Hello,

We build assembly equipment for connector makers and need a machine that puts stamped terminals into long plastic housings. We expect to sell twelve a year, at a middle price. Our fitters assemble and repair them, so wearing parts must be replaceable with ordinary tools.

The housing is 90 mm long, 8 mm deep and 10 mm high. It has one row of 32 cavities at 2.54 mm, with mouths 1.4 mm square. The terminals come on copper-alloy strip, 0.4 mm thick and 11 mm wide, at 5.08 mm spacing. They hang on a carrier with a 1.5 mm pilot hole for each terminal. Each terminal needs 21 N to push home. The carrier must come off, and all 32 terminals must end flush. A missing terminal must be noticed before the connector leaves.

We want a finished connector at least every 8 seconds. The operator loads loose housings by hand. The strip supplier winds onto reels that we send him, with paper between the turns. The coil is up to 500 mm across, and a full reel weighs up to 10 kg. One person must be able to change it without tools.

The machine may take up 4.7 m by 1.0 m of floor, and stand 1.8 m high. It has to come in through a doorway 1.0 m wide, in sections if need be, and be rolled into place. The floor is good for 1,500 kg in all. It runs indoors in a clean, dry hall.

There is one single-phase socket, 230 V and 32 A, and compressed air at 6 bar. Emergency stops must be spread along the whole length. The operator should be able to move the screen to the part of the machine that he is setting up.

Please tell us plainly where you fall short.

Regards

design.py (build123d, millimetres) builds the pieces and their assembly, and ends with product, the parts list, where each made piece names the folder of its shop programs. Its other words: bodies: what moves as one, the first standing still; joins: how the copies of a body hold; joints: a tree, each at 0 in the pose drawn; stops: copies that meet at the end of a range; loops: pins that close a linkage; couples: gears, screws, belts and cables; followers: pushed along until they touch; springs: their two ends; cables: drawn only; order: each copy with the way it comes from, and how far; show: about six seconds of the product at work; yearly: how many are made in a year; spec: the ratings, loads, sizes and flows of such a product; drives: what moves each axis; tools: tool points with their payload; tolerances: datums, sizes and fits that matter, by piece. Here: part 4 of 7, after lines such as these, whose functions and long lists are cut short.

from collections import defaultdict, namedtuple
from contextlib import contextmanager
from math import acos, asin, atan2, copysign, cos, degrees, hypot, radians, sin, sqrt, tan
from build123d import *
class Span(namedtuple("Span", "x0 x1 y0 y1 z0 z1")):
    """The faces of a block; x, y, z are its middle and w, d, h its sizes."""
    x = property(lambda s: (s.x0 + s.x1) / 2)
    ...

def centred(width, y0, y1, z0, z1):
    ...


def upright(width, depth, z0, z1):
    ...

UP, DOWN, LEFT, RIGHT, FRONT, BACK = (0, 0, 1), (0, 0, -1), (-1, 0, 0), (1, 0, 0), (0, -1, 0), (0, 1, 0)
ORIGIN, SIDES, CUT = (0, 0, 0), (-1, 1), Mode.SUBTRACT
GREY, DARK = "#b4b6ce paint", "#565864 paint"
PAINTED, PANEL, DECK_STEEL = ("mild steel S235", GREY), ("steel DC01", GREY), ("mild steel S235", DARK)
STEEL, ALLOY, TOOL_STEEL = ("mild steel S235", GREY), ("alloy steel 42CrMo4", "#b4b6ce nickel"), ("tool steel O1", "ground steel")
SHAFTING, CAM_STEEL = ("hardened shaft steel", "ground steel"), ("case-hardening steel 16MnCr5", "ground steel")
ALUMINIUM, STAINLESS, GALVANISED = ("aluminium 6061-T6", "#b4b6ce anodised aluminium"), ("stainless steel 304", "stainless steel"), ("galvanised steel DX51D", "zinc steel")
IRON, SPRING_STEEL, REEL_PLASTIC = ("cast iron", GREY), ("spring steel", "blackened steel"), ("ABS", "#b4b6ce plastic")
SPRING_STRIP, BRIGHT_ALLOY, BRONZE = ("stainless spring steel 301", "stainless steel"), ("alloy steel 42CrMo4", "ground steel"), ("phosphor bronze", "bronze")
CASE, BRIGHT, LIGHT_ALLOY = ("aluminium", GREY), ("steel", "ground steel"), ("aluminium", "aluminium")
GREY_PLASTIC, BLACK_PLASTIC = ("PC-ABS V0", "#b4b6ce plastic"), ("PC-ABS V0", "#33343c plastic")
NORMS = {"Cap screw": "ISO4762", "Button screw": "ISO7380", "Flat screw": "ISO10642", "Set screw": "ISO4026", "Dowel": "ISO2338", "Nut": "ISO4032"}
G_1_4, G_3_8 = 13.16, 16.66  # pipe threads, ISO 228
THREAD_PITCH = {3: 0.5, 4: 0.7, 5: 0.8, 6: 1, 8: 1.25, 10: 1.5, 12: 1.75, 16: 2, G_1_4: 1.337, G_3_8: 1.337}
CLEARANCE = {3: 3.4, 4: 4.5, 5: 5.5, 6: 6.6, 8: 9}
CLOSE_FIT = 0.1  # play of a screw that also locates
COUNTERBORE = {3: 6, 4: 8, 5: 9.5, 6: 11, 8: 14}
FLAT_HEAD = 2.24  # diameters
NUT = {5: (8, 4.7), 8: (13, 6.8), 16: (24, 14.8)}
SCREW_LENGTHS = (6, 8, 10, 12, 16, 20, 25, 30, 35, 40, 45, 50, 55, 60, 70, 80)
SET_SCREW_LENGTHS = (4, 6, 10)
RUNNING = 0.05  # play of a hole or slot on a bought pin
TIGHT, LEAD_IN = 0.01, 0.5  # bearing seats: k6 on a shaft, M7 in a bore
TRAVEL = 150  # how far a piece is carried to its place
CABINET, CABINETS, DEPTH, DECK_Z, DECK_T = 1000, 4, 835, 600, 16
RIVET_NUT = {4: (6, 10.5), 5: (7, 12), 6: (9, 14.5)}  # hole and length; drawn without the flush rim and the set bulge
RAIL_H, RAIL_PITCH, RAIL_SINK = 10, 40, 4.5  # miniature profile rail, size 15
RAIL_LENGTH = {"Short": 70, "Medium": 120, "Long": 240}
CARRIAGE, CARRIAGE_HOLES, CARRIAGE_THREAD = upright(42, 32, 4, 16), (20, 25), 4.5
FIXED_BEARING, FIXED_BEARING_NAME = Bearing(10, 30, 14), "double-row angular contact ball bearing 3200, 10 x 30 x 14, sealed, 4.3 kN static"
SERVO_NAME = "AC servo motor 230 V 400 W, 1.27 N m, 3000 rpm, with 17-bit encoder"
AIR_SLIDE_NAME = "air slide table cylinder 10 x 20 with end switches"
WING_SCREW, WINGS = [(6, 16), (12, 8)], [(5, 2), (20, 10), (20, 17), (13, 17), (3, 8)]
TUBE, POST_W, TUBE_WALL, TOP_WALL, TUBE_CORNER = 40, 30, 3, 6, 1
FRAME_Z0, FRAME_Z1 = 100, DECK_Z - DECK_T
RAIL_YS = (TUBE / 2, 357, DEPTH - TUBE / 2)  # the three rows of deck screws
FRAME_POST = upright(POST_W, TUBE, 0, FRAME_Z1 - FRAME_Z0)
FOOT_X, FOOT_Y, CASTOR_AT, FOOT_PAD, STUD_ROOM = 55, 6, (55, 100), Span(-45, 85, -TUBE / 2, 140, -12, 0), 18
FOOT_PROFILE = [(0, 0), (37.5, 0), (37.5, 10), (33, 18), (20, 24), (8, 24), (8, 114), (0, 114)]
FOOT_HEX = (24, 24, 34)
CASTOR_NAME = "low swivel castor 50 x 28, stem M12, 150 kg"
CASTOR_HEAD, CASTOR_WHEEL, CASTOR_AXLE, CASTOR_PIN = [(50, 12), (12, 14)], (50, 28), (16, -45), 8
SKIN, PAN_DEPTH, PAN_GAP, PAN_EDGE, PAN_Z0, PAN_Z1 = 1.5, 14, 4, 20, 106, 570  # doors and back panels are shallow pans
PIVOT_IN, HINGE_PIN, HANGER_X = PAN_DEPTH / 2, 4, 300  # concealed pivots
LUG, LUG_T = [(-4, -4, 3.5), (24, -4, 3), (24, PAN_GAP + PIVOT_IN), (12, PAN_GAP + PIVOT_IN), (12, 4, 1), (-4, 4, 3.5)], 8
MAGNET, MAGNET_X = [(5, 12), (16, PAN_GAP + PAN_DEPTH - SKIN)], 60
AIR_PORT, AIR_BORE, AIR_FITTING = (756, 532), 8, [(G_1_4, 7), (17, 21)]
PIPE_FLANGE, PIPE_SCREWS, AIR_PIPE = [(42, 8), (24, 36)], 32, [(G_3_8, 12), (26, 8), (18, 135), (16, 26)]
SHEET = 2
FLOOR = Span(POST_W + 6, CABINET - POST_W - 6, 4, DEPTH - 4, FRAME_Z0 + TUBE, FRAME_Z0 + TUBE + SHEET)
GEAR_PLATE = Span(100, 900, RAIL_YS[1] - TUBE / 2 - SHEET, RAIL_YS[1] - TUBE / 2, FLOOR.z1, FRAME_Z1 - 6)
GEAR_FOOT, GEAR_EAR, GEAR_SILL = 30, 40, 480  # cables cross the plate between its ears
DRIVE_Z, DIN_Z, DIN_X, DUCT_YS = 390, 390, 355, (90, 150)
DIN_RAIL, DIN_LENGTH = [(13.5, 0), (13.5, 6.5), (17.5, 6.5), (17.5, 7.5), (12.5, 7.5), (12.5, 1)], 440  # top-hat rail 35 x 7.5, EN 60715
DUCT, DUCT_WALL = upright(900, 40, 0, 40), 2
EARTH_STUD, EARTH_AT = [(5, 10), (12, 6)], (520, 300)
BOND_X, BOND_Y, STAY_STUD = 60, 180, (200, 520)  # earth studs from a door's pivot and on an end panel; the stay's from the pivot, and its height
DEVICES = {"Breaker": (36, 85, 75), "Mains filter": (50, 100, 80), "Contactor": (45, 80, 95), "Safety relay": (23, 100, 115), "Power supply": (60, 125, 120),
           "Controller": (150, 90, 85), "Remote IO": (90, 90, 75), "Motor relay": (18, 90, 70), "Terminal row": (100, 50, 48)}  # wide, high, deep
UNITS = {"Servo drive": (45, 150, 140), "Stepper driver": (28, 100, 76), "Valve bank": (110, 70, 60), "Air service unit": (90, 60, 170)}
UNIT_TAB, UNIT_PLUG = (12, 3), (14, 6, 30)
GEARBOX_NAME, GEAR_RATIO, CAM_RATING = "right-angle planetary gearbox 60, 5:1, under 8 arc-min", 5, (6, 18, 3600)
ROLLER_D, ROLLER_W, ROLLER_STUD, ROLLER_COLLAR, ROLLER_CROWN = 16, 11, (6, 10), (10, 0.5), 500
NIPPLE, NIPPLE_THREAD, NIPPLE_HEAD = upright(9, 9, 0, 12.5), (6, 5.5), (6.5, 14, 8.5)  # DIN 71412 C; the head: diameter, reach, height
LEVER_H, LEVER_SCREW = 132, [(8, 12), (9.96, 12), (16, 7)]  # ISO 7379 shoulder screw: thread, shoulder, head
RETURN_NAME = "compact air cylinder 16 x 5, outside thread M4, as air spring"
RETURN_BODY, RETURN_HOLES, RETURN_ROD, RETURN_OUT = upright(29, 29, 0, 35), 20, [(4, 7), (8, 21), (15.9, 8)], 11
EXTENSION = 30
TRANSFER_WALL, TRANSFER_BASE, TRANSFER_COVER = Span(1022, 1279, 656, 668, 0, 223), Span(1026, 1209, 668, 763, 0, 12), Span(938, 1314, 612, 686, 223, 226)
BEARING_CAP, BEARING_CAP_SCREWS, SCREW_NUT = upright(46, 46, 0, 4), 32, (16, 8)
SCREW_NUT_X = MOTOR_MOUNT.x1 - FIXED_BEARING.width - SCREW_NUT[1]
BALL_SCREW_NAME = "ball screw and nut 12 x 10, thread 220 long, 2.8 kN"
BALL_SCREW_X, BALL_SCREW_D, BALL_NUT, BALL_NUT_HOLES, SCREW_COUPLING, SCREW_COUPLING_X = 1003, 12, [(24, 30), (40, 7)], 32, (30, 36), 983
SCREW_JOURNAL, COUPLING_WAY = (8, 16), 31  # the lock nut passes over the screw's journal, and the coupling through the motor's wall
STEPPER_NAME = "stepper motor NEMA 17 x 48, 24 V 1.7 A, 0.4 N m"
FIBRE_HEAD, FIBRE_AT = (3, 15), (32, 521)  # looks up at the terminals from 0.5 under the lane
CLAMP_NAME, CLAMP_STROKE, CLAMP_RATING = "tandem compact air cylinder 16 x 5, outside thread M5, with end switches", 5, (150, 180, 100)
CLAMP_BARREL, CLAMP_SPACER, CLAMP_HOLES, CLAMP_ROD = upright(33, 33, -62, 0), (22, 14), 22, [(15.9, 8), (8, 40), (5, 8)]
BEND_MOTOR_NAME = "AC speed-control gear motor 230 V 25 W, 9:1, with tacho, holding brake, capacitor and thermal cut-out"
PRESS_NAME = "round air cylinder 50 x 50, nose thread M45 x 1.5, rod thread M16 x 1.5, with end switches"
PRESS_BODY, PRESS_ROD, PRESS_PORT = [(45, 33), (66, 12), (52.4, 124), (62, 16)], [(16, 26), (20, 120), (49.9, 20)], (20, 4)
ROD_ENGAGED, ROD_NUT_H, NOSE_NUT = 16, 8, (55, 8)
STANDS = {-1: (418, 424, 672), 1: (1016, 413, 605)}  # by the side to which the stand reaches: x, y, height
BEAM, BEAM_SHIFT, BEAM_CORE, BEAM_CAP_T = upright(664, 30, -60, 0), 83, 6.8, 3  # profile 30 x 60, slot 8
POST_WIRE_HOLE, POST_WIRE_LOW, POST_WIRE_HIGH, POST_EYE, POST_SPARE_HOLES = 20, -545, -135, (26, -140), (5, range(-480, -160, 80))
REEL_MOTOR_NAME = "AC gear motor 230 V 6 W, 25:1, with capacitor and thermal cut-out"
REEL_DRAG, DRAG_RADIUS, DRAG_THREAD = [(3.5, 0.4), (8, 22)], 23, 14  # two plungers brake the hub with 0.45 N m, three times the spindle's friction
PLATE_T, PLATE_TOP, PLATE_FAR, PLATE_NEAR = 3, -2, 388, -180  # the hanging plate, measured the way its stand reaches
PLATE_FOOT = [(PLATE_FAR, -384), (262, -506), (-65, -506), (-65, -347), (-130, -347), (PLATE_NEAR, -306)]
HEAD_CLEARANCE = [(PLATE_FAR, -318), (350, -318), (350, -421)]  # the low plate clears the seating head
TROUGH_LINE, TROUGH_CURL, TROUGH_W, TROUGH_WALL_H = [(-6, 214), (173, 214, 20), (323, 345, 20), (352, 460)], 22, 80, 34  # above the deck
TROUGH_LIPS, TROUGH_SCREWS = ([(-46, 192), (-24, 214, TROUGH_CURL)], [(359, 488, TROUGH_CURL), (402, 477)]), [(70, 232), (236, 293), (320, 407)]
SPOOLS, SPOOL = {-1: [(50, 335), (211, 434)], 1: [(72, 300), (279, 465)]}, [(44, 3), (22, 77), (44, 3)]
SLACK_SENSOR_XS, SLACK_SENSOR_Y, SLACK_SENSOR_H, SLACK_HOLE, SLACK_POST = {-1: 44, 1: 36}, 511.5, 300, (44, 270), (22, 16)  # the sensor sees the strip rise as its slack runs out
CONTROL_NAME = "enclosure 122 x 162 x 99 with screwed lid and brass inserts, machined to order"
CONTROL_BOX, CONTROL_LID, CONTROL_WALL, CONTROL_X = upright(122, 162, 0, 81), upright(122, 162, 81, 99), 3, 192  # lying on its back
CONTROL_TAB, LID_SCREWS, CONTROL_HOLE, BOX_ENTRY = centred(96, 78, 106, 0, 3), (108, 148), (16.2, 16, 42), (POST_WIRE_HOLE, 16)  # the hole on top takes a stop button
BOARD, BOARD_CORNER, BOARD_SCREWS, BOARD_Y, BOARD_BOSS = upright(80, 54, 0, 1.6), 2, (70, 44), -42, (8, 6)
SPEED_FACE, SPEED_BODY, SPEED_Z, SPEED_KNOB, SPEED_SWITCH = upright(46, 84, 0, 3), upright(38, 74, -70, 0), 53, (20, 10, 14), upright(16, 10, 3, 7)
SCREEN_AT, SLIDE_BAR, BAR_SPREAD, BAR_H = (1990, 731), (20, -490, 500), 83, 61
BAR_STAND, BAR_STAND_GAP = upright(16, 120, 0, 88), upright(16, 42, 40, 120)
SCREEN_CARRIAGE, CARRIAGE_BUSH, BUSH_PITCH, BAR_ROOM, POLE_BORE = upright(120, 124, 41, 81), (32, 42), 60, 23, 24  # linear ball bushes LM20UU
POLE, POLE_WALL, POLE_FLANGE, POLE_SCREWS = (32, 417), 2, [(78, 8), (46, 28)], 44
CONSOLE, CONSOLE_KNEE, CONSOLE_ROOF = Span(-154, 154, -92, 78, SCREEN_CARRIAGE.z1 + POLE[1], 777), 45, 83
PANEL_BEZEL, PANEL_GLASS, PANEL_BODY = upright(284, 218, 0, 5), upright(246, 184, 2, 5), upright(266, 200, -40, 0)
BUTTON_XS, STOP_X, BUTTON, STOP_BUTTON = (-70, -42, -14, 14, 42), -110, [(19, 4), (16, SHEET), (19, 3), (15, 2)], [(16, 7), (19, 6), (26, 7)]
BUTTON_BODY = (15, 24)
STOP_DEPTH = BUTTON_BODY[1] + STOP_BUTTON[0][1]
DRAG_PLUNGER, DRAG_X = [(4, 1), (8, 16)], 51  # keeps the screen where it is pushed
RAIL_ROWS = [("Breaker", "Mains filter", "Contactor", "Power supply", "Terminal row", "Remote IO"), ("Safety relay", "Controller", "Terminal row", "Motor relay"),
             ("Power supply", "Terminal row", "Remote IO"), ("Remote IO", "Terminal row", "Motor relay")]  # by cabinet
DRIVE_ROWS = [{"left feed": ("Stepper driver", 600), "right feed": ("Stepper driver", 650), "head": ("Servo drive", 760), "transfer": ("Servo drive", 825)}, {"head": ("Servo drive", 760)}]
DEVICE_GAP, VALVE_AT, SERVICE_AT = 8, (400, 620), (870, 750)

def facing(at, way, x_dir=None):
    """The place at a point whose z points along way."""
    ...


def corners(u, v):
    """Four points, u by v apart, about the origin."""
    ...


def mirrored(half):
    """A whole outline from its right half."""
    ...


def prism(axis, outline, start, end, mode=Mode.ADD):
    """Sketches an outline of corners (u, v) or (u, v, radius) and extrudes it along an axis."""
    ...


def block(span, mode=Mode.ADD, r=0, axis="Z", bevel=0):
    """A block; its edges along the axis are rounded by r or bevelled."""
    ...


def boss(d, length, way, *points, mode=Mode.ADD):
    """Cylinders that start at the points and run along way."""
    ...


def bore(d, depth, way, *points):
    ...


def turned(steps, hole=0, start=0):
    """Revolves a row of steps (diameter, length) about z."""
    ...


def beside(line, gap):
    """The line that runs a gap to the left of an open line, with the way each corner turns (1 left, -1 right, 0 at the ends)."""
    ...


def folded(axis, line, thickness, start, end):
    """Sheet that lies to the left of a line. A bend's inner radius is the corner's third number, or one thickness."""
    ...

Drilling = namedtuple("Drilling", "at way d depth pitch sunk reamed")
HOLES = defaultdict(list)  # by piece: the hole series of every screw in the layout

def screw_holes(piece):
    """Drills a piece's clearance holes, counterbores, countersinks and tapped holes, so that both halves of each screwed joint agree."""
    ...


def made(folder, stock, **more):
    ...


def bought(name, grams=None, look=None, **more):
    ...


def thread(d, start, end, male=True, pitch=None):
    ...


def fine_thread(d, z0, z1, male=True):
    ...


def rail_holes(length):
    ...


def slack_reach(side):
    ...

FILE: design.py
def sensor_post(side):
    block(centred(SLACK_POST[0], 0, slack_reach(side), -SLACK_POST[1] / 2, SLACK_POST[1] / 2))


def make_high_sensor_post():
    with BuildPart() as piece:
        sensor_post(-1)
        screw_holes("High sensor post")
    return piece.part


def make_low_sensor_post():
    with BuildPart() as piece:
        sensor_post(1)
        screw_holes("Low sensor post")
    return piece.part


def hanging_plate(side, foot):
    prism("Y", [(side * u, v, 2) for u, v in [(PLATE_NEAR, PLATE_TOP), (PLATE_FAR, PLATE_TOP), *foot]], BEAM.y1, BEAM.y1 + PLATE_T)
    bore(POST_WIRE_HOLE, PLATE_T, BACK, (side * SLACK_HOLE[0], BEAM.y1, SLACK_HOLE[1] - STANDS[side][2]))


def make_high_hanging_plate():
    with BuildPart() as piece:
        hanging_plate(-1, PLATE_FOOT)
        screw_holes("High hanging plate")
    return piece.part


def make_low_hanging_plate():
    with BuildPart() as piece:
        hanging_plate(1, HEAD_CLEARANCE + PLATE_FOOT[1:])
        screw_holes("Low hanging plate")
    return piece.part

def make_trough_floor():
    with BuildPart() as piece:
        folded("Y", (TROUGH_LIPS[0] + TROUGH_LINE[1:-1] + TROUGH_LIPS[1])[::-1], SHEET, -TROUGH_W / 2, TROUGH_W / 2)
    return piece.part


def make_trough_wall():
    with BuildPart() as piece:
        prism("Y", [(u, v, 4) for u, v, _ in beside(TROUGH_LINE, -3 * SHEET) + beside(TROUGH_LINE, TROUGH_WALL_H)[::-1]], -SHEET / 2, SHEET / 2)
        screw_holes("Trough wall")
    return piece.part


def make_guide_spool():
    with BuildPart() as piece:
        turned(SPOOL)
        screw_holes("Guide spool")
    return piece.part


def make_control_box():
    with BuildPart() as piece:
        block(CONTROL_BOX, r=4)
        block(upright(CONTROL_BOX.w - 2 * CONTROL_WALL, CONTROL_BOX.d - 2 * CONTROL_WALL, CONTROL_WALL, CONTROL_BOX.z1), CUT)
        block(CONTROL_TAB)
        boss(11, CONTROL_BOX.h, UP, *[(x, y, 0) for x, y in corners(*LID_SCREWS)])
        boss(*BOARD_BOSS, UP, *[(x, y + BOARD_Y, CONTROL_WALL) for x, y in corners(*BOARD_SCREWS)])
        bore(CONTROL_HOLE[0], CONTROL_WALL, FRONT, (CONTROL_HOLE[1], CONTROL_BOX.y1, CONTROL_HOLE[2]))
        bore(BOX_ENTRY[0], CONTROL_BOX.w, RIGHT, (CONTROL_BOX.x0, POST_WIRE_HIGH - BEAM.z0 + CONTROL_BOX.y1, BOX_ENTRY[1]))
        block(Span(CONTROL_BOX.x1 - CONTROL_WALL, CONTROL_BOX.x1, SPEED_BODY.y0, SPEED_BODY.y1, SPEED_Z + SPEED_BODY.x0, SPEED_Z + SPEED_BODY.x1), CUT)
        screw_holes("Control box")
    return piece.part


def make_control_lid():
    with BuildPart() as piece:
        block(CONTROL_LID, r=4)
        chamfer(piece.faces().sort_by(Axis.Z)[-1].edges(), 2)
        block(upright(CONTROL_LID.w - 2 * CONTROL_WALL, CONTROL_LID.d - 2 * CONTROL_WALL, CONTROL_LID.z0, CONTROL_LID.z1 - CONTROL_WALL), CUT, bevel=18)
        screw_holes("Control lid")
    return piece.part


def make_speed_controller():
    with BuildPart() as piece:
        block(SPEED_FACE)
        block(SPEED_BODY)
        prism("Y", mirrored([(SPEED_BODY.x1, -10), (SPEED_BODY.x1 + 0.5, -CONTROL_WALL - 0.1)]), SPEED_BODY.y0 / 2, SPEED_BODY.y1 / 2)
        boss(*SPEED_KNOB[:2], UP, (0, SPEED_KNOB[2], 0))
        with Locations((0, -SPEED_KNOB[0], SPEED_SWITCH.z)):
            Box(SPEED_SWITCH.w, SPEED_SWITCH.d, SPEED_SWITCH.h)
    return piece.part


def make_relay_board():
    with BuildPart() as piece:
        block(BOARD, r=BOARD_CORNER)
        screw_holes("Relay board")
    return piece.part


# ---- Screen; its datum is the deck under the pole


def make_bar_stand():
    with BuildPart() as piece:
        block(BAR_STAND, axis="X", bevel=2)
        block(BAR_STAND_GAP, CUT, r=6.5, axis="X")
        bore(SLIDE_BAR[0], BAR_STAND.w, RIGHT, *[(BAR_STAND.x0, side * BAR_SPREAD / 2, BAR_H) for side in SIDES])
        screw_holes("Bar stand")
    return piece.part


def make_screen_bar():
    with BuildPart() as piece:
        boss(SLIDE_BAR[0], SLIDE_BAR[2] - SLIDE_BAR[1], RIGHT, (SLIDE_BAR[1], 0, 0))
    return piece.part


def make_screen_carriage():
    with BuildPart() as piece:
        block(SCREEN_CARRIAGE, bevel=2)
        bore(POLE_BORE, SCREEN_CARRIAGE.h, UP, (0, 0, SCREEN_CARRIAGE.z0))
        for d, depth in ((BAR_ROOM, SCREEN_CARRIAGE.w), (CARRIAGE_BUSH[0] - TIGHT, BUSH_PITCH + CARRIAGE_BUSH[1])):
            bore(d, depth, RIGHT, *[(SCREEN_CARRIAGE.x0, side * BAR_SPREAD / 2, BAR_H) for side in SIDES])
        screw_holes("Screen carriage")
    return piece.part


def make_drag_plunger():
    with BuildPart() as piece:
        turned(DRAG_PLUNGER)
    return piece.part


def make_carriage_bush():
    with BuildPart() as piece:
        turned([CARRIAGE_BUSH], SLIDE_BAR[0] + RUNNING)
    return piece.part


def make_pole_flange():
    with BuildPart() as piece:
        turned(POLE_FLANGE, POLE[0] + 0.1)
        screw_holes("Pole flange")
    return piece.part


def make_screen_pole():
    with BuildPart() as piece:
        turned([POLE], POLE[0] - 2 * POLE_WALL)
    return piece.part


def console_outline():
    return [(CONSOLE.y0, CONSOLE.z0), (CONSOLE.y1, CONSOLE.z0), (CONSOLE.y1, CONSOLE.z0 + CONSOLE_KNEE), (CONSOLE.y0 + CONSOLE_ROOF, CONSOLE.z1), (CONSOLE.y0, CONSOLE.z1)]


def console_slope():
    """The place in the middle of the sloping face."""
    low, high = (Vector(0, *corner) for corner in console_outline()[2:4])
    return facing((low + high) / 2, (high - low).normalized().cross(Vector(RIGHT)))


def make_console_face():
    with BuildPart() as piece:
        outline = console_outline()
        folded("X", [(CONSOLE.y1, CONSOLE.z0 + SHEET), *outline[2:]], SHEET, CONSOLE.x0 + SHEET, CONSOLE.x1 - SHEET)
        with Locations(console_slope()):
            Box(PANEL_BODY.w + 0.2, PANEL_BODY.d + 0.2, 4 * SHEET, mode=CUT)
        bore(BUTTON[1][0] + 0.2, SHEET, FRONT, *[(x, CONSOLE.y1, CONSOLE.z0 + CONSOLE_KNEE / 2) for x in (STOP_X, *BUTTON_XS)])
    return piece.part


def make_console_back():
    with BuildPart() as piece:
        folded("X", [(CONSOLE.y0, CONSOLE.z1 - SHEET), *console_outline()[:2]], SHEET, CONSOLE.x0 + SHEET, CONSOLE.x1 - SHEET)
        bore(POLE_BORE, SHEET, UP, (0, 0, CONSOLE.z0))
        screw_holes("Console back")
    return piece.part


def make_console_side():
    with BuildPart() as piece:
        prism("X", [(*corner, SHEET) for corner in console_outline()], -SHEET / 2, SHEET / 2)
        bore(BUTTON_BODY[0], SHEET, RIGHT, (-SHEET / 2, 0, CONSOLE.z0 + CONSOLE_KNEE / 2))
    return piece.part


def make_touch_panel():
    with BuildPart() as piece:
        block(PANEL_BEZEL, r=3)
        block(PANEL_GLASS, CUT)
        block(PANEL_BODY)
        prism("Y", mirrored([(PANEL_BODY.x1, -10), (PANEL_BODY.x1 + 0.6, -SHEET - 0.1)]), PANEL_BODY.y0 / 2, PANEL_BODY.y1 / 2)
    return piece.part


def make_push_button():
    with BuildPart() as piece:
        turned([BUTTON_BODY, (BUTTON[1][0], BUTTON[0][1] + SHEET), *BUTTON[2:]], start=-BUTTON_BODY[1] - BUTTON[0][1] - SHEET)
    return piece.part


def make_stop_button():
    with BuildPart() as piece:
        turned([BUTTON_BODY, *STOP_BUTTON], start=-STOP_DEPTH)
    return piece.part


def make_button_nut():
    with BuildPart() as piece:
        turned([(BUTTON[0][0] + 2, BUTTON[0][1])], BUTTON[1][0])
    return piece.part


PIECES = {
    "Rivet nut M4": bought("flush steel rivet nut M4 for walls up to 3, as set", 1.2, ("steel", "zinc steel")),
    "Rivet nut M5": bought("flush steel rivet nut M5 for walls up to 3, as set", 1.7, ("steel", "zinc steel")),
    "Rivet nut M6": bought("flush steel rivet nut M6 for walls up to 3, as set", 3.6, ("steel", "zinc steel")),
    "Short rail": bought("profile rail and carriage miniature 15, 70 long, 4.61 kN", 74, BRIGHT),
    "Short carriage": bought("profile rail and carriage miniature 15, 70 long, 4.61 kN", 59, BRIGHT),
    "Medium rail": bought("profile rail and carriage miniature 15, 120 long, 4.61 kN", 127, BRIGHT),
    "Medium carriage": bought("profile rail and carriage miniature 15, 120 long, 4.61 kN", 59, BRIGHT),
    "Long rail": bought("profile rail and carriage miniature 15, 240 long, 4.61 kN", 254, BRIGHT),
    "Long carriage": bought("profile rail and carriage miniature 15, 240 long, 4.61 kN", 59, BRIGHT),
    "Cam bearing outer ring": bought("BEARING 6204"),
    "Cam bearing inner ring": bought("BEARING 6204"),
    "Spindle bearing outer ring": bought("BEARING 6002"),
    "Spindle bearing inner ring": bought("BEARING 6002"),
    "Screw bearing outer ring": bought("BEARING 6000"),
    "Screw bearing inner ring": bought("BEARING 6000"),
    "Fixed bearing outer ring": bought(FIXED_BEARING_NAME, 36, BRIGHT),
    "Fixed bearing inner ring": bought(FIXED_BEARING_NAME, 14, BRIGHT),
    "Paper bearing outer ring": bought("BEARING 6800"),
    "Paper bearing inner ring": bought("BEARING 6800"),
    "Servo stator": bought(SERVO_NAME, 1250, CASE),
    "Servo rotor": bought(SERVO_NAME, 450, BRIGHT),
    "Air slide body": bought(AIR_SLIDE_NAME, 95, LIGHT_ALLOY),
    "Air slide table": bought(AIR_SLIDE_NAME, 45, BRIGHT),
    "Photo sensor": bought("photoelectric sensor 24 V 0.5 W, PNP, with background suppression", 20, GREY_PLASTIC),
    "Laser sensor": bought("laser photoelectric sensor 24 V 0.5 W, class 1, spot 0.2 at 95, PNP, with background suppression", 20, GREY_PLASTIC),
    "Wing screw": bought("wing screw M6 x 16", 14, BRIGHT, threads=[thread(6, ORIGIN, (0, 0, -WING_SCREW[0][1]))]),
    "Frame post": made("frame_post", PAINTED),
    "Top tube": made("top_tube", PAINTED),
    "Bottom tube": made("bottom_tube", PAINTED),
    "Cross tube": made("cross_tube", PAINTED),
    "Foot pad": made("foot_pad", PAINTED),
    "Levelling foot": bought("machine levelling foot M16 x 80, base 75, 1000 kg", 620, ("steel", GREY), threads=[thread(16, (0, 0, FOOT_HEX[2]), (0, 0, FOOT_PROFILE[-1][1]))]),
    "Castor fork": bought(CASTOR_NAME, 260, BRIGHT, threads=[thread(12, ORIGIN, (0, 0, CASTOR_HEAD[1][1]))]),
    "Castor wheel": bought(CASTOR_NAME, 70, ("PA6", "#b4b6ce plastic")),
    "Hinge lug": made("hinge_lug", PAINTED),
    "Door": made("door", PANEL),
    "Back panel": made("back_panel", PANEL),
    "Recessed pull": bought("snap-in recessed pull 98 x 50", 22, GREY_PLASTIC),
    "Door magnet": bought("pot magnet catch 16 with stud M5, 40 N", 24, BRIGHT, threads=[thread(5, ORIGIN, (0, 0, -MAGNET[0][1]))]),
    "Inlet end panel": made("inlet_end_panel", PANEL),
    "Far end panel": made("far_end_panel", PANEL),
    "Mains inlet": bought("snap-in mains inlet socket 230 V 32 A with earth, for a 60 hole", 70, GREY_PLASTIC),
    "Pipe flange": made("pipe_flange", ALUMINIUM),
    "Air inlet pipe": bought("air inlet pipe G 3/8 with sealing ring and hose tail, 185 long", 210, BRIGHT, threads=[thread(G_3_8, ORIGIN, (0, 0, -AIR_PIPE[0][1]))]),
    "Air fitting": bought("push-in air fitting G 1/4 with sealing ring, 8 mm tube, 10 bar", 20, ("brass", "nickel"), threads=[thread(G_1_4, ORIGIN, (0, 0, -AIR_FITTING[0][1]))]),
    "Cabinet floor": made("cabinet_floor", GALVANISED),
    "Gear plate": made("gear_plate", GALVANISED),
    "Device rail": bought("top-hat rail 35 x 7.5, 440 long", 150, ("steel", "zinc steel")),
    "Earth stud": bought("earth stud M5 with ring terminal and toothed washer", 6, ("brass", "brass"), threads=[thread(5, ORIGIN, (0, 0, -EARTH_STUD[0][1]))]),
    "Weld stud": bought("weld stud M5 x 10 with eye, toothed washer and nut", 4, ("steel", "zinc steel")),
    "Cable duct": bought("open wiring duct 40 x 40, 900 long", 290, ("PVC", "grey plastic")),
    "Breaker": bought("two-pole circuit breaker and main switch 230 V 25 A, curve C, lockable, finger-safe, rail clip", 230, GREY_PLASTIC),
    "Mains filter": bought("mains filter 230 V 30 A, finger-safe, rail clip", 480, GREY_PLASTIC),
    "Contactor": bought("contactor 230 V 32 A, coil 24 V, with mirror contact, finger-safe, rail clip", 490, BLACK_PLASTIC),
    "Safety relay": bought("two-channel safety relay 24 V, rail clip", 190, ("PC-ABS V0", "yellow plastic")),
    "Power supply": bought("power supply 230 V to 24 V 10 A with fuse, rail clip", 950, GREY_PLASTIC),
    "Controller": bought("programmable controller 24 V with motion bus, rail clip", 650, BLACK_PLASTIC),
    "Remote IO": bought("remote input and output module 24 V, rail clip", 280, BLACK_PLASTIC),
    "Motor relay": bought("solid state motor relay 230 V 3 A with tacho input, creep speed and brake output, rail clip", 110, BLACK_PLASTIC),
    "Terminal row": bought("terminal block row 16 x 4 mm2 with earth terminals and a fuse for each branch, finger-safe, rail clip", 180, GREY_PLASTIC),
    "Servo drive": bought("servo drive 230 V 400 W, 8.5 A peak, with safe torque off", 1000, BLACK_PLASTIC),
    "Stepper driver": bought("stepper driver 24 V 2.2 A", 200, BLACK_PLASTIC),
    "Valve bank": bought("bank of five 5/2 solenoid valves 24 V 1 W", 900, LIGHT_ALLOY),
    "Air service unit": bought("air filter regulator with pressure switch and dump valve 24 V", 1100, LIGHT_ALLOY),
    "Plain deck strip": made("plain_deck_strip", DECK_STEEL),
    "Magazine deck strip": made("magazine_deck_strip", DECK_STEEL),
    "Post deck strip": made("post_deck_strip", DECK_STEEL),
    "Feeder deck strip": made("feeder_deck_strip", DECK_STEEL),
    "Head deck strip": made("head_deck_strip", DECK_STEEL),
    "Stand deck strip": made("stand_deck_strip", DECK_STEEL),
    "Skirt deck strip": made("skirt_deck_strip", DECK_STEEL),
    "Bender deck strip": made("bender_deck_strip", DECK_STEEL),
    "Chute deck strip": made("chute_deck_strip", DECK_STEEL),
    "End deck strip": made("end_deck_strip", DECK_STEEL),
    "Hole liner": bought("push-in cable bush 36 x 16 with barbed ribs", 4, ("PA6", "#565864 plastic")),
    "Small hole liner": bought("push-in cable bush 26 x 16 with barbed ribs", 3, ("PA6", "#565864 plastic")),
    "Joining plate": made("joining_plate", STEEL),
    "Gearbox case": bought(GEARBOX_NAME, 1350, CASE),
    "Gearbox input": bought(GEARBOX_NAME, 100, BRIGHT),
    "Gearbox output": bought(GEARBOX_NAME, 250, BRIGHT),
    "Gearbox bracket": made("gearbox_bracket", ALUMINIUM),
    "Cam coupling": bought("backlash-free jaw coupling 40 x 46, bores 14 and 20 with keyways, 21 N m", 140, LIGHT_ALLOY),
    "Coupling guard": made("coupling_guard", ALUMINIUM),
    "Drive cover": made("drive_cover", PANEL),
    "Camshaft": made("camshaft", SHAFTING),
    "Cam key": bought("parallel key DIN 6885 A 6 x 6 x 18", 5, BRIGHT),
    "Barrel cam": made("barrel_cam", CAM_STEEL),
    "Disc cam": made("disc_cam", CAM_STEEL),
    "Lifter cam": made("lifter_cam", CAM_STEEL),
    "Cam follower": bought("needle roller cam follower 16 x 11, short stud M6 x 10", 19, BRIGHT, threads=[thread(6, ORIGIN, (0, 0, -ROLLER_STUD[1]))]),
    "Follower washer": bought("spacer washer 6.2 x 10 x 2", 1, BRIGHT),
    "Crowned follower": bought("needle roller cam follower 16 x 11, crowned R500, stud M6", 19, BRIGHT, threads=[thread(6, ORIGIN, (0, 0, -ROLLER_STUD[1]))]),
    "Shaft collar": made("shaft_collar", STEEL),
    "Home disc": made("home_disc", ALUMINIUM),
    "Home sensor": bought("slotted photo sensor 24 V 0.4 W", 8, BLACK_PLASTIC),
    "Front leg": made("front_leg", STEEL),
    "Rear leg": made("rear_leg", STEEL),
    "Side stay": made("side_stay", STEEL),
    "Head bed": made("head_bed", STEEL),
    "Head tower": made("head_tower", STEEL),
    "Tower cap": made("tower_cap", STEEL),
    "Insertion slide": made("insertion_slide", STEEL),
    "Cam lever": made("cam_lever", ALLOY),
    "Lever bush": bought("wrapped composite bush 10 x 12 x 10", 2.5, ("steel and PTFE", "bronze")),
    "Lever screw": bought("shoulder screw 10 x 12, M8", 22, BRIGHT, threads=[thread(8, ORIGIN, (0, 0, -LEVER_SCREW[0][1]))]),
    "Spring lug": made("spring_lug", STEEL),
    "Slide spring": made("slide_spring", SPRING_STEEL),
    "Pusher holder": made("pusher_holder", STEEL),
    "Insertion pusher": made("insertion_pusher", TOOL_STEEL),
    "Seating pusher": made("seating_pusher", TOOL_STEEL),
    "Ram guide": made("ram_guide", IRON),
    "Push bar guide": made("push_bar_guide", IRON),
    "Wear plate": made("wear_plate", BRONZE),
    "Long wear plate": made("long_wear_plate", BRONZE),
    "Grease nipple": bought("square-bodied elbow grease nipple M6 x 1 to DIN 71412", 8, ("steel", "zinc steel"), threads=[thread(6, ORIGIN, (0, 0, -NIPPLE_THREAD[1]))]),
    "Push bar": made("push_bar", BRIGHT_ALLOY),
    "Upper ram": made("upper_ram", BRIGHT_ALLOY),
    "Lower ram": made("lower_ram", BRIGHT_ALLOY),
    "Return spring": made("return_spring", SPRING_STEEL),
    "Rocker": made("rocker", BRIGHT_ALLOY),
    "Rocker bush": bought("wrapped composite bush 8 x 10 x 12", 2.5, ("steel and PTFE", "bronze")),
    "Fork roller": bought("hardened steel roller bush 6 x 10 x 8, 60 HRC, ground", 3, BRIGHT),
    "Rocker post": made("rocker_post", STEEL),
    "Lower blade": made("lower_blade", TOOL_STEEL),
    "Cutting punch": made("cutting_punch", TOOL_STEEL),
    "Die block": made("die_block", TOOL_STEEL),
    "Stripper": made("stripper", BRIGHT_ALLOY),
    "Seating block": made("seating_block", ALLOY),
    "Carrier lifter": made("carrier_lifter", ALLOY),
    "Top blade": made("top_blade", ALLOY),
    "Cam box plate": made("cam_box_plate", STEEL),
    "Cam box side": made("cam_box_side", STEEL),
    "Cam box top": made("cam_box_top", STEEL),
    "Housing locator": made("housing_locator", ALLOY),
    "Pilot pin": bought("hardened and ground locating pin, shank 2 p6 x 6, tapered nose 1.3", 0.2, BRIGHT),
    "Spring bridge": made("spring_bridge", ALUMINIUM),
    "Locator spring": made("locator_spring", SPRING_STEEL),
    "Locator ram": made("locator_ram", BRIGHT_ALLOY),
    "Return cylinder body": bought(RETURN_NAME, 65, LIGHT_ALLOY),
    "Return cylinder rod": bought(RETURN_NAME, 16, BRIGHT, threads=[thread(4, (0, 0, -RETURN_OUT), (0, 0, -RETURN_OUT - RETURN_ROD[0][1]))]),
    "Cylinder stand": made("cylinder_stand", ALUMINIUM),
    "Rod extension": bought("hexagon standoff M4 x 30, male and female, steel", 10, BRIGHT, threads=[thread(4, ORIGIN, (0, 0, -RETURN_ROD[0][1])), thread(4, (0, 0, EXTENSION), (0, 0, EXTENSION - 9), male=False)]),
    "Head bridge": made("head_bridge", STEEL),
    "Bridge post": made("bridge_post", STEEL),
    "Track rail": made("track_rail", ALLOY),
    "Housing keeper": made("housing_keeper", SPRING_STRIP),
    "Track leg": made("track_leg", STEEL),
    "End leg": made("end_leg", STEEL),
    "Track beam": made("track_beam", STEEL),
    "Track skirt": made("track_skirt", PANEL),
    "Half skirt": made("half_skirt", PANEL),
    "Fishplate": made("fishplate", STEEL),
    "Transfer bar": made("transfer_bar", STAINLESS),
    "Second transfer bar": made("second_transfer_bar", STAINLESS),
    "Lead finger": made("lead_finger", SPRING_STRIP),
    "Transfer finger": made("transfer_finger", SPRING_STRIP),
    "Hand-over finger": made("hand_over_finger", SPRING_STRIP),
    "Finger clamp": made("finger_clamp", STEEL),
    "Transfer wall": made("transfer_wall", STEEL),
    "Transfer base": made("transfer_base", STEEL),
    "Gusset": made("gusset", STEEL),
    "Transfer cover": made("transfer_cover", PANEL),
    "Servo mount": made("servo_mount", ALUMINIUM),
    "Bearing cap": made("bearing_cap", STEEL),
    "Tail block": made("tail_block", ALUMINIUM),
    "Nut block": made("nut_block", ALUMINIUM),
    "Drive link": made("drive_link", STEEL),
    "Ball screw": bought(BALL_SCREW_NAME, 220, BRIGHT, threads=[fine_thread(10, SCREW_JOURNAL[1], SCREW_NUT_X - BALL_SCREW_X + SCREW_NUT[1] + 1)]),
    "Ball nut": bought(BALL_SCREW_NAME, 130, BRIGHT),
    "Screw lock nut": bought("precision bearing lock nut M10 x 1, 16 x 8", 7, BRIGHT, threads=[fine_thread(10, 0, SCREW_NUT[1], male=False)]),
    "Screw coupling": bought("backlash-free jaw coupling 30 x 36, bores 14 and 8, 7 N m", 55, LIGHT_ALLOY),
    "Proximity switch": bought("inductive proximity switch M8 x 1, 24 V 0.2 W, PNP, 2 mm on all metals, with lock nut", 12, BRIGHT, threads=[fine_thread(8, 0, -TRANSFER_WALL.d)]),
    "Feeder shelf": made("feeder_shelf", ALUMINIUM),
    "Feeder motor plate": made("feeder_motor_plate", ALUMINIUM),
    "Feeder back plate": made("feeder_back_plate", ALUMINIUM),
    "Strip guide": made("strip_guide", ALLOY),
    "Lane cover": made("lane_cover", STAINLESS),
    "Feed stator": bought(STEPPER_NAME, 290, CASE),
    "Feed rotor": bought(STEPPER_NAME, 80, BRIGHT),
    "Pin wheel": made("pin_wheel", ALLOY),
    "Fibre head": bought("reflective fibre head M3 x 15", 1, BRIGHT, threads=[thread(3, ORIGIN, (0, 0, -FIBRE_HEAD[1]))]),
    "Strip sensor": bought("fibre sensor amplifier 24 V 0.7 W", 12, GREY_PLASTIC),
    "Clamp shelf": made("clamp_shelf", ALUMINIUM),
    "Clamp cylinder body": bought(CLAMP_NAME, 260, LIGHT_ALLOY),
    "Clamp cylinder rod": bought(CLAMP_NAME, 40, BRIGHT, threads=[thread(5, ORIGIN, (0, 0, CLAMP_ROD[2][1]))]),
    "Clamp arm": made("clamp_arm", STEEL),
    "Bender base": made("bender_base", STEEL),
    "Bender riser": made("bender_riser", ALUMINIUM),
    "Bender block": made("bender_block", ALUMINIUM),
    "Bender cap": made("bender_cap", STEEL),
    "Bending motor stator": bought(BEND_MOTOR_NAME, 1650, CASE),
    "Bending motor shaft": bought(BEND_MOTOR_NAME, 450, BRIGHT),
    "Crank": made("crank", ALLOY),
    "Lift plate": made("lift_plate", ALLOY),
    "Lift table": made("lift_table", ALUMINIUM),
    "Comb arm": made("comb_arm", STEEL),
    "Bending comb": made("bending_comb", ALLOY),
    "Hold-down bracket": made("hold_down_bracket", ALUMINIUM),
    "Hold-down plate": made("hold_down_plate", ALUMINIUM),
    "Sensor foot": made("sensor_foot", ALUMINIUM),
    "Sensor rod": made("sensor_rod", SHAFTING),
    "Sensor arm": made("sensor_arm", ALUMINIUM),
    "Chute front": made("chute_front", STAINLESS),
    "Chute back": made("chute_back", STAINLESS),
    "Chute side": made("chute_side", STAINLESS),
    "Chute slope": made("chute_slope", STAINLESS),
    "Scrap bin": bought("open storage bin 230 x 150 x 200", 350, ("PP", "blue plastic")),
    "Magazine front": made("magazine_front", ALUMINIUM),
    "Drop guide": made("drop_guide", ALLOY),
    "Magazine floor": made("magazine_floor", STEEL),
    "Magazine plate": made("magazine_plate", ALUMINIUM),
    "Magazine guide": made("magazine_guide", ALUMINIUM),
    "Magazine band": made("magazine_band", ALUMINIUM),
    "Shuttle": made("shuttle", ("acetal (POM)", "#b4b6ce plastic")),
    "Shuttle bracket": made("shuttle_bracket", ALUMINIUM),
    "End base": made("end_base", STEEL),
    "End rib": made("end_rib", ALUMINIUM),
    "End front plate": made("end_front_plate", ALUMINIUM),
    "End rear plate": made("end_rear_plate", ALUMINIUM),
    "Tie bar": made("tie_bar", STAINLESS),
    "Press table": made("press_table", STEEL),
    "Press ram": made("press_ram", STEEL),
    "Press tool": made("press_tool", ALLOY),
    "Press anvil": made("press_anvil", STEEL),
    "Press cylinder body": bought(PRESS_NAME, 1000, CASE, threads=[fine_thread(45, 0, -PRESS_BODY[0][1])]),
    "Press cylinder rod": bought(PRESS_NAME, 450, BRIGHT, threads=[fine_thread(16, PRESS_ROD[0][1] - ROD_ENGAGED, -ROD_ENGAGED)]),
    "Nose nut": bought("cylinder mounting nut M45 x 1.5", 65, BRIGHT, threads=[fine_thread(45, 0, NOSE_NUT[1], male=False)]),
    "Rod nut": bought("piston rod lock nut M16 x 1.5", 18, BRIGHT, threads=[fine_thread(16, 0, ROD_NUT_H, male=False)]),
    "Reel beam": made("reel_beam", ("aluminium 6063-T6", "#b4b6ce anodised aluminium")),
    "Beam cap": bought("end cap for profile 30 x 60, with barbed pegs", 7, GREY_PLASTIC),
    "Slot nut": bought("double slot nut, slot 8, 2 x M6 at 70", 32, ("steel", "zinc steel")),
    "High post": made("high_post", PAINTED),
    "Low post": made("low_post", PAINTED),
    "Grommet": bought("rubber cable grommet for a 20 hole in 3 sheet", 2, ("rubber", "#8c8ea2 rubber")),
    "Blind grommet": bought("closed rubber grommet for a 20 hole in 3 sheet", 3, ("rubber", "#8c8ea2 rubber")),
    "Post cap": made("post_cap", PAINTED),
    "Post foot": made("post_foot", PAINTED),
    "Post plug": made("post_plug", PAINTED),
    "Post pad": made("post_pad", STEEL),
    "Spindle block": made("spindle_block", ALUMINIUM),
    "Reel spindle": made("reel_spindle", STAINLESS),
    "Reel motor stator": bought(REEL_MOTOR_NAME, 850, CASE),
    "Reel motor shaft": bought(REEL_MOTOR_NAME, 250, BRIGHT),
    "Drive pulley": made("drive_pulley", ALUMINIUM),
    "Hub bush": bought("sintered bronze bush 16 x 22 x 16", 19, ("sintered bronze", "bronze")),
    "End washer": bought("large washer ISO7093 M8, 24 x 2, zinc steel", 6, ("steel", "zinc steel")),
    "Reel drag": bought("spring plunger M8 x 22, nylon pin, socket, 10 to 38 N", 6, BRIGHT, threads=[thread(8, (0, 0, REEL_DRAG[0][1]), (0, 0, REEL_DRAG[0][1] + REEL_DRAG[1][1]))]),
    "Reel hub": made("reel_hub", ALUMINIUM),
    "Reel lock": made("reel_lock", ALUMINIUM),
    "Reel flange": made("reel_flange", REEL_PLASTIC),
    "Reel core": made("reel_core", REEL_PLASTIC),
    "Paper base": made("paper_base", ALUMINIUM),
    "Paper block": made("paper_block", ALUMINIUM),
    "Paper hub": made("paper_hub", ALUMINIUM),
    "Paper belt": bought("round polyurethane belt 5, endless, 618 long", 15, ("TPU", "#44464e rubber")),
    "Trough spacer": bought("aluminium spacer 4.5 x 12 x 10", 3, LIGHT_ALLOY),
    "High sensor post": made("high_sensor_post", ALUMINIUM),
    "Low sensor post": made("low_sensor_post", ALUMINIUM),
    "High hanging plate": made("high_hanging_plate", PANEL),
    "Low hanging plate": made("low_hanging_plate", PANEL),
    "Trough floor": made("trough_floor", STAINLESS),
    "Trough wall": made("trough_wall", STAINLESS),
    "Guide spool": made("guide_spool", ALUMINIUM),
    "Control box": bought(CONTROL_NAME, 330, GREY_PLASTIC),
    "Control lid": bought("lid for enclosure 122 x 162", 110, GREY_PLASTIC),
    "Speed controller": bought("snap-in motor speed controller 230 V 6 W with knob and switch", 150, GREY_PLASTIC),
    "Relay board": made("relay_board", ("FR4", "green")),
    "Bar stand": made("bar_stand", ALUMINIUM),
    "Screen bar": made("screen_bar", SHAFTING),
    "Screen carriage": made("screen_carriage", ALUMINIUM),
    "Drag plunger": bought("spring plunger screw M8 x 16 with nylon pin, 30 N", 5, BRIGHT, threads=[thread(8, (0, 0, DRAG_PLUNGER[0][1]), (0, 0, DRAG_PLUNGER[0][1] + DRAG_PLUNGER[1][1]))]),
    "Carriage bush": bought("linear ball bush 20 x 32 x 42, standard, 882 N", 87, BRIGHT),
    "Pole flange": made("pole_flange", ALUMINIUM),
    "Screen pole": made("screen_pole", STAINLESS),
    "Console face": made("console_face", PANEL),
    "Console back": made("console_back", PANEL),
    "Console side": made("console_side", PANEL),
    "Touch panel": bought("touch panel 12 inch, 24 V 18 W, with spring clips", 1900, GREY_PLASTIC),
    "Push button": bought("panel push button 16, 24 V 3 A, with nut", 14, GREY_PLASTIC, threads=[thread(16, ORIGIN, (0, 0, -SHEET - BUTTON[0][1]))]),
    "Stop button": bought("emergency stop button 16, 24 V 3 A, two break contacts", 22, ("PC V0", "red plastic"), threads=[thread(16, ORIGIN, (0, 0, -STOP_BUTTON[0][1]))]),
    "Button nut": bought("ring nut for a 16 panel button", 1, BLACK_PLASTIC, threads=[thread(16, ORIGIN, (0, 0, BUTTON[0][1]), male=False)]),
}


# ---- Layout: where each copy goes, what holds it, and in which order
Copy = namedtuple("Copy", "name piece place body")
PLACES, BODIES, STANDARD = defaultdict(list), defaultdict(list, frame=[]), {}
JOINS, JOINTS, STOPS, LOOPS, COUPLES, FOLLOWERS, SPRINGS, DRIVES, TOOLS, CABLES, ORDER, REAMED_TOGETHER = ([] for _ in range(12))
BENCHES = [ORDER]


def copies(name, shape):
    return [place * shape for place in PLACES[name]]


def standard(kind, *size):
    """Lists a standard part and gives its name."""
    label = ("" if kind == "Dowel" else "M") + "x".join(map(str, size))
    PIECES[f"{kind} {label}"], STANDARD[f"{kind} {label}"] = bought(f"{NORMS[kind]} {label}"), (kind, size)
    return f"{kind} {label}"


def join(kind, copy, *others):
    JOINS.extend([copy.name, other.name, kind] for other in others)


def moves(way, travel=TRAVEL):
    """How a step comes in: from one way, or along a list of moves from its place outward."""
    return {"path": [list(move) for move in way]} if isinstance(way, list) else {"from": list(way), "travel": travel}


def via(way, length, then, travel=TRAVEL):
    """The way in of a piece that comes round a corner."""
    return [tuple(Vector(way) * length), tuple(Vector(then) * travel)]


@contextmanager
def bench(name, way=UP):
    """What is put inside is built aside, and then fitted as one."""
    BENCHES.append([])
    yield
    steps = BENCHES.pop()
    BENCHES[-1].append({"group": name, "steps": steps})
    BENCHES[-1].append({"put": ["@" + name], **moves(way)})


def bench_of(copy, steps):
    """The list of steps in which a copy is put, and the place after it; in a finished group, its end."""
    for k, step in enumerate(steps):
        if copy.name in step.get("put", ()):
            return steps, k + 1 if any(steps is row for row in BENCHES) else len(steps)
        if found := bench_of(copy, step.get("steps", ())):
            return found


@contextmanager
def along_with(base):
    """What is put inside goes in right after base, before anything covers it."""
    steps, k = next(filter(None, (bench_of(base, row) for row in BENCHES)))
    BENCHES.append([])
    yield
    steps[k:k] = BENCHES.pop()


def follow(copy, leader, toward):
    """A spring holds a copy against its leader."""
    FOLLOWERS.append({"joint": copy.body, "between": [copy.name, leader.name], "toward": toward})


def drive(joint, fixed, moving, rating):
    DRIVES.append({"joint": joint, "by": [fixed.name, moving.name], **dict(zip(("rated", "peak", "speed"), rating))})

class Station:
    """A datum on the machine, from which pieces, screws and joints are placed."""

    def __init__(self, x, y=0, z=DECK_Z):
        self.datum = Vector(x, y, z)

    def point(self, at):
        return [round(value, 4) for value in self.datum + Vector(at)]

    def put(self, piece, at=ORIGIN, way=UP, body="frame"):
        """Places one copy. With way None it goes in together with the copy before."""
        place = Pos(self.datum) * (at if isinstance(at, Location) else Pos(at))
        PLACES[piece].append(place)
        copy = Copy(f"{piece}-{len(PLACES[piece])}", piece, place, body)
        BODIES[body].append(copy.name)
        if way is None:
            BENCHES[-1][-1]["put"].append(copy.name)
        else:
            BENCHES[-1].append({"put": [copy.name], **({"in_place": way} if isinstance(way, str) else moves(way))})
        return copy

    def drill(self, copy, at, way, d, depth, pitch=0, sunk=False, reamed=False):
        """Adds a hole to the series of a copy's piece."""
        local = Plane(copy.place.inverse() * facing(self.datum + Vector(at), way))
        hole = Drilling(tuple(round(v, 3) + 0 for v in local.origin), tuple(round(v, 6) + 0 for v in local.z_dir), d, round(depth, 3), pitch, sunk, reamed)
        if hole not in HOLES[copy.piece]:
            HOLES[copy.piece].append(hole)
            if pitch and "bought" in PIECES[copy.piece]:
                PIECES[copy.piece].setdefault("threads", []).append(thread(d, hole.at, tuple(local.origin + local.z_dir * depth), False, pitch))

    def tap(self, copy, at, way, d, reach, wall=0, pitches=THREAD_PITCH):
        """A tapped hole for a screw that goes in by reach: blind, with its tap drill, or through a wall."""
        pitch = pitches[d]
        self.drill(copy, at, way, d, wall or reach + 2 * pitch, pitch)
        if not wall and "folder" in PIECES[copy.piece]:
            self.drill(copy, at, way, round(d - pitch, 1), reach + 4 * pitch)

    def rivet_nuts(self, d, base, points, way, wall):
        """Gives a thin wall its threads, before anything covers it."""
        with along_with(base):
            for n, at in enumerate(points):
                nut = self.put(f"Rivet nut M{d}", facing(at, way), None if n else tuple(way), base.body)
                self.drill(base, at, -Vector(way), RIVET_NUT[d][0], wall)
                self.tap(nut, at, -Vector(way), d, 0, RIVET_NUT[d][1])
                join("crimp", nut, base)

    def locate(self, size, top, base, points, wall=0, slotted=False):
        """Upright dowels, pressed half into base, over which top is set down. A slotted top has a round hole for the first only."""
        d, length = size
        with along_with(base):
            for n, at in enumerate(points):
                join("press", self.put(standard("Dowel", d, length), Pos(at) * Pos(0, 0, -length / 2), None if n else UP, base.body), base)
                self.drill(base, at, DOWN, d, wall or length / 2 + 1, reamed=True)
                if not (slotted and n):
                    self.drill(top, at, UP, d, length / 2 + 1, reamed=True)

    def pin_through(self, size, top, base, points, wall=0):
        """Upright dowels, driven into holes that are reamed through top and base together once these are aligned and screwed tight."""
        d, length = size
        for n, at in enumerate(points):
            join("press", self.put(standard("Dowel", d, length), Pos(at) * Pos(0, 0, -length / 2), None if n else UP, base.body), base)
            self.drill(base, at, DOWN, d, wall or length / 2 + 1, reamed=True)
            self.drill(top, at, UP, d, length / 2 + 1, reamed=True)
        if [top.piece, base.piece] not in REAMED_TOGETHER:
            REAMED_TOGETHER.append([top.piece, base.piece])

    def stud(self, base, at, way):
        join("weld", self.put("Weld stud", facing(at, way), way, base.body), base)  # capacitor discharge, masked for coating

    def screw(self, d, top, base, points, way, grip, sink=0, wall=0, kind="Cap screw", length=None, then=None, close=False):
        """Screws top (a copy or a list) to base. The points lie on base's face, way points to the heads, which bear grip away, sink deep in top."""
        way, tops = Vector(way), top if isinstance(top, list) else [top]
        reach = d * (1.5 if "aluminium" in PIECES[base.piece].get("material", "") else 1.2)
        reach, thin = min(reach, wall or reach), 0 < wall < d and "folder" in PIECES[base.piece]
        if thin:
            self.rivet_nuts(d, base, points, way, wall)
            reach = RIVET_NUT[d][1] - THREAD_PITCH[d]
        length = length or next(n for n in SCREW_LENGTHS if n >= grip + reach - 0.01)
        for k, at in enumerate(map(Vector, points)):
            comes = via(way, length + sink + 1, then) if then else tuple(way)
            self.put(standard(kind, d, length), facing(at + way * grip, way), None if k else comes, base.body)
            for copy in tops:
                self.drill(copy, at, way, d + CLOSE_FIT if close else CLEARANCE[d], grip)
            if kind == "Flat screw":
                self.drill(tops[0], at + way * grip, -way, round(FLAT_HEAD * d, 2), d * 0.7, sunk=True)
            if sink:
                self.drill(tops[0], at + way * grip, way, COUNTERBORE[d], sink)
            if not thin:
                self.tap(base, at, -way, d, length - grip, wall)

    def set_screw(self, d, hub, at, way, wall):
        """A set screw through a hub's wall, whose tip bears at a point."""
        way = Vector(way)
        length = max(n for n in SET_SCREW_LENGTHS if n <= max(wall, SET_SCREW_LENGTHS[0]))
        self.put(standard("Set screw", d, length), facing(Vector(at) + way * length, way), tuple(way), hub.body)
        self.drill(hub, Vector(at) + way * wall, -way, d, wall + d / 4, THREAD_PITCH[d])

    def dowel(self, d, length, at, way, holder, then=None):
        """A pin that starts at a point, runs along way and is pressed in from that side."""
        pin = self.put(standard("Dowel", d, length), facing(at, way), via(way, length + 2, then) if then else way, holder.body)
        join("press", pin, holder)
        return pin

    def spring(self, piece, at, axis, length, body, way):
        """A coil spring that stands on the frame at a point and presses a body along an axis."""
        copy = self.put(piece, facing(at, axis), way)
        SPRINGS.append({"copy": copy.name, "from": ["frame", self.point(at)], "to": [body, self.point(Vector(at) + Vector(axis) * length)]})

    def bearing(self, name, at, axis, way, body, fixed="frame"):
        return self.put(f"{name} outer ring", facing(at, axis), way, fixed), self.put(f"{name} inner ring", facing(at, axis), None, body)

    def guide(self, size, base, at, normal, along, body, offset=0, wall=0):
        """Screws a miniature rail to base, with its carriage offset from the middle. Gives the carriage and the places of its four threads."""
        at, normal, along = Vector(at), Vector(normal), Vector(along)
        rail = self.put(f"{size} rail", facing(at, normal, tuple(along)), tuple(normal), base.body)
        carriage = self.put(f"{size} carriage", facing(at + along * offset, normal, tuple(along)), None, body)
        clear, series = CARRIAGE.x1 + COUNTERBORE[3], defaultdict(list)
        for u in rail_holes(RAIL_LENGTH[size]):  # the carriage is run off the screws that it covers
            series[0 if abs(u - offset) > clear else u - offset - copysign(clear, u - offset)].append(at + along * u)
        for shift, points in series.items():
            self.screw(3, rail, base, points, normal, RAIL_H - RAIL_SINK, RAIL_SINK, wall)
            if shift:
                BENCHES[-1][-1]["aside"] = {carriage.name: list(along * shift)}
        return carriage, [at + along * (offset + u) + normal.cross(along) * v + normal * CARRIAGE.z1 for u, v in corners(*CARRIAGE_HOLES)]

    def joint(self, name, kind, at, axis, span=None, on="frame", **more):
        JOINTS.append({"name": name, "type": kind, "on": on, "moves": name, "at": self.point(at), "axis": list(axis), **({"range": list(span)} if span else {}), **more})

    def loop(self, first, second, at, axis, slot_along=None):
        LOOPS.append({"between": [first, second], "at": self.point(at), "axis": list(axis), **({"type": "slot", "along": list(slot_along)} if slot_along else {})})


def seat(rings, housing, shaft):
    join("press", rings[0], housing)
    join("press", rings[1], shaft)


def lay_cabinet(k):
    """The welded frame on its feet, with floor and gear plate. Gives the copies that other pieces are fixed to."""
    st = Station(k * CABINET, z=0)
    ends, edges = (POST_W / 2, CABINET - POST_W / 2), (RAIL_YS[0], RAIL_YS[2])
    lug_zs = (PAN_Z0 + SKIN + 1 + LUG_T / 2, PAN_Z1 - SKIN - LUG_T / 2)
    with bench(f"cabinet {k + 1}", FRONT):
        posts, lugs = {}, {}
        bottoms = [st.put("Bottom tube", (CABINET / 2, edges[0], FRAME_Z0))]
        for x in ends:
            posts[x, edges[0]] = st.put("Frame post", Pos(x, edges[0], FRAME_Z0) * Rot(0, 0, 180 * (x > POST_W)))
        cross = {(x, z): st.put("Cross tube", (x, DEPTH / 2, z), BACK) for z in (FRAME_Z0, FRAME_Z1 - TUBE) for x in ends}
        for x in ends:
            posts[x, edges[1]] = st.put("Frame post", Pos(x, edges[1], FRAME_Z0) * Rot(0, 0, 180 * (x > POST_W)), BACK)
        bottoms.append(st.put("Bottom tube", Pos(CABINET / 2, edges[1], FRAME_Z0) * Rot(0, 0, 180), BACK))
        tops = [st.put("Top tube", (CABINET / 2, y, FRAME_Z1 - TUBE)) for y in RAIL_YS]
        for (x, y), post in posts.items():  # MIG welds
            join("weld", post, bottoms[y > TUBE], tops[2 * (y > TUBE)], cross[x, FRAME_Z0], cross[x, FRAME_Z1 - TUBE])
        join("weld", tops[1], *[cross[x, FRAME_Z1 - TUBE] for x in ends])
        for side in SIDES:
            for z, tube in zip(lug_zs, (bottoms[0], tops[0])):
                lugs[side, z] = st.put("Hinge lug", Pos(door_pivot(side), -PAN_GAP - PIVOT_IN, z) * Rot(0, 90 + 90 * side, 0), FRONT)
                join("weld", lugs[side, z], tube)
            lugs[side] = st.put("Hinge lug", Pos(CABINET / 2 + side * HANGER_X, DEPTH + PAN_GAP + PIVOT_IN, lug_zs[1]) * Rot(0, 0, 180), BACK)
            join("weld", lugs[side], tops[2])
        for side, x in zip(SIDES, ends):
            st.stud(posts[x, edges[0]], (x - side * POST_W / 2, edges[0], EARTH_AT[1]), (-side, 0, 0))
            st.stud(tops[0], (door_pivot(side) - side * STAY_STUD[0], edges[0], FRAME_Z1 - TUBE), DOWN)
        st.stud(posts[ends[0], edges[1]], (POST_W, edges[1], EARTH_AT[1]), RIGHT)
        pads = {(x, y): st.put("Foot pad", Pos(x, y, FRAME_Z0 + FOOT_PAD.z) * Rot(180 * (y > TUBE), 180 * (x > FOOT_X), 0) * Pos(0, 0, -FOOT_PAD.z), DOWN)
                for x in (FOOT_X, CABINET - FOOT_X) for y in edges}
        under = FRAME_Z0 - FOOT_PAD.h
        for (x, y), pad in pads.items():
            join("weld", pad, bottoms[y > TUBE])
            stud, castor = ((x + copysign(u, CABINET / 2 - x), y + copysign(v, TUBE - y), under) for u, v in ((0, FOOT_Y), CASTOR_AT))
            with bench(f"foot of {pad.name}", DOWN):
                st.put("Levelling foot", (*stud[:2], 0))
                st.put(standard("Nut", 16), (*stud[:2], under - NUT[16][1]))
            st.put("Castor fork", Pos(castor) * Rot(0, 0, -90), DOWN)
            st.put("Castor wheel", Pos(castor) * Rot(0, 0, -90), None)
            st.tap(pad, stud, UP, 16, 0, FOOT_PAD.h)
            st.tap(pad, castor, UP, 12, 0, FOOT_PAD.h)
    for y in edges if k else ():
        st.put(standard("Cap screw", 8, 16), facing((TUBE_WALL, y, FRAME_Z0 + FRAME_POST.z), RIGHT), RIGHT)
        st.put(standard("Nut", 8), facing((-TUBE_WALL, y, FRAME_Z0 + FRAME_POST.z), LEFT), LEFT)
    floor = st.put("Cabinet floor", way=[(0, 0, 20), (0, -DEPTH - TRAVEL, 0)])
    for y, tube in zip(edges, bottoms):
        st.screw(5, floor, tube, [(CABINET / 2 + side * HANGER_X, y, FLOOR.z0) for side in SIDES], UP, SHEET, wall=TUBE_WALL, kind="Button screw")
    plate = st.put("Gear plate", way=via(FRONT, 60, UP, DECK_Z))
    ears = (GEAR_PLATE.x0 + GEAR_EAR / 2, GEAR_PLATE.x1 - GEAR_EAR / 2)
    st.screw(5, plate, tops[1], [(x, GEAR_PLATE.y1, FRAME_Z1 - TUBE / 2) for x in ears], FRONT, SHEET, wall=TOP_WALL, kind="Button screw", length=8)
    st.screw(4, plate, floor, [(x, GEAR_PLATE.y1 - GEAR_FOOT + 10, FLOOR.z1) for x in ears], UP, SHEET, wall=SHEET, kind="Button screw")
    for y in DUCT_YS:
        duct = st.put("Cable duct", (CABINET / 2, y, FLOOR.z1), [(0, 0, 60), (0, -2 * TRAVEL, 0)])
        st.screw(4, duct, floor, [(x, y, FLOOR.z1) for x in ears], UP, DUCT_WALL, wall=SHEET, kind="Button screw")
    return {"tops": tops, "bottoms": bottoms, "posts": posts, "lugs": lugs, "lug_zs": lug_zs, "floor": floor, "cross": cross[ends[0], FRAME_Z1 - TUBE], "ports": lay_switchgear(k, st, plate, floor)}


def door_pivot(side):
    return CABINET / 2 + side * (CABINET / 2 - PAN_EDGE - PIVOT_IN)


def lay_switchgear(k, st, plate, floor):
    """Fits a cabinet's devices, and gives the points at which their cables leave."""
    ports, face = {}, GEAR_PLATE.y0
    rail = st.put("Device rail", facing((DIN_X, face, DIN_Z), FRONT), FRONT)
    st.screw(4, rail, plate, [(DIN_X + side * (DIN_LENGTH / 2 - 10), face, DIN_Z) for side in SIDES], FRONT, DIN_RAIL[-1][1], wall=SHEET, kind="Button screw")
    x = DIN_X - DIN_LENGTH / 2
    for name in RAIL_ROWS[k]:
        wide, high, deep = DEVICES[name]
        x += DEVICE_GAP + wide
        join("snap", st.put(name, facing((x - wide / 2, face, DIN_Z), FRONT), FRONT), rail)
        for end, side in (("", 1), (" below", -1)):
            ports[name + end] = Vector(st.point((x - wide / 2, face - deep / 2, DIN_Z + side * high / 2)))
            if name in ("Controller", "Remote IO"):
                ports["inputs" + end] = ports[name + end]
    stud = (EARTH_AT[0], face, EARTH_AT[1])
    st.put("Earth stud", facing(stud, FRONT), FRONT)
    st.drill(plate, stud, BACK, CLEARANCE[5], SHEET)
    st.put(standard("Nut", 5), facing(Vector(stud) + Vector(0, SHEET, 0), BACK), BACK)
    ports["earth"] = Vector(st.point(stud)) + Vector(0, -EARTH_STUD[1][1], 0)
    for job, (name, x) in DRIVE_ROWS[k % 2].items():
        wide, high, deep = UNITS[name]
        unit = st.put(name, facing((x, face, DRIVE_Z), FRONT), FRONT)
        st.screw(4, unit, plate, [(x + side * (wide / 2 - 6), face, DRIVE_Z + side * (high + UNIT_TAB[0]) / 2) for side in SIDES], FRONT, UNIT_TAB[1], wall=SHEET, kind="Button screw")
        ports[job] = Vector(st.point((x - UNIT_PLUG[0] / 3, face - deep / 2, DRIVE_Z + high / 2 + UNIT_PLUG[1])))
        ports[job + " below"] = Vector(st.point((x, face - deep / 2, DRIVE_Z - high / 2)))
    for name, (x, y) in [("Valve bank", VALVE_AT)] + [("Air service unit", SERVICE_AT)] * (k == CABINETS - 1):
        wide, high, deep = UNITS[name]
        unit = st.put(name, (x, y, FLOOR.z1), via(UP, 20, BACK, 2 * TRAVEL))
        for side in SIDES:
            st.screw(4, unit, floor, [(x - side * wide / 3, y + side * (high + UNIT_TAB[0]) / 2, FLOOR.z1)], UP, UNIT_TAB[1], wall=SHEET, kind="Button screw", then=LEFT)
        ports[name] = Vector(st.point((x, y, FLOOR.z1 + deep)))
    return ports
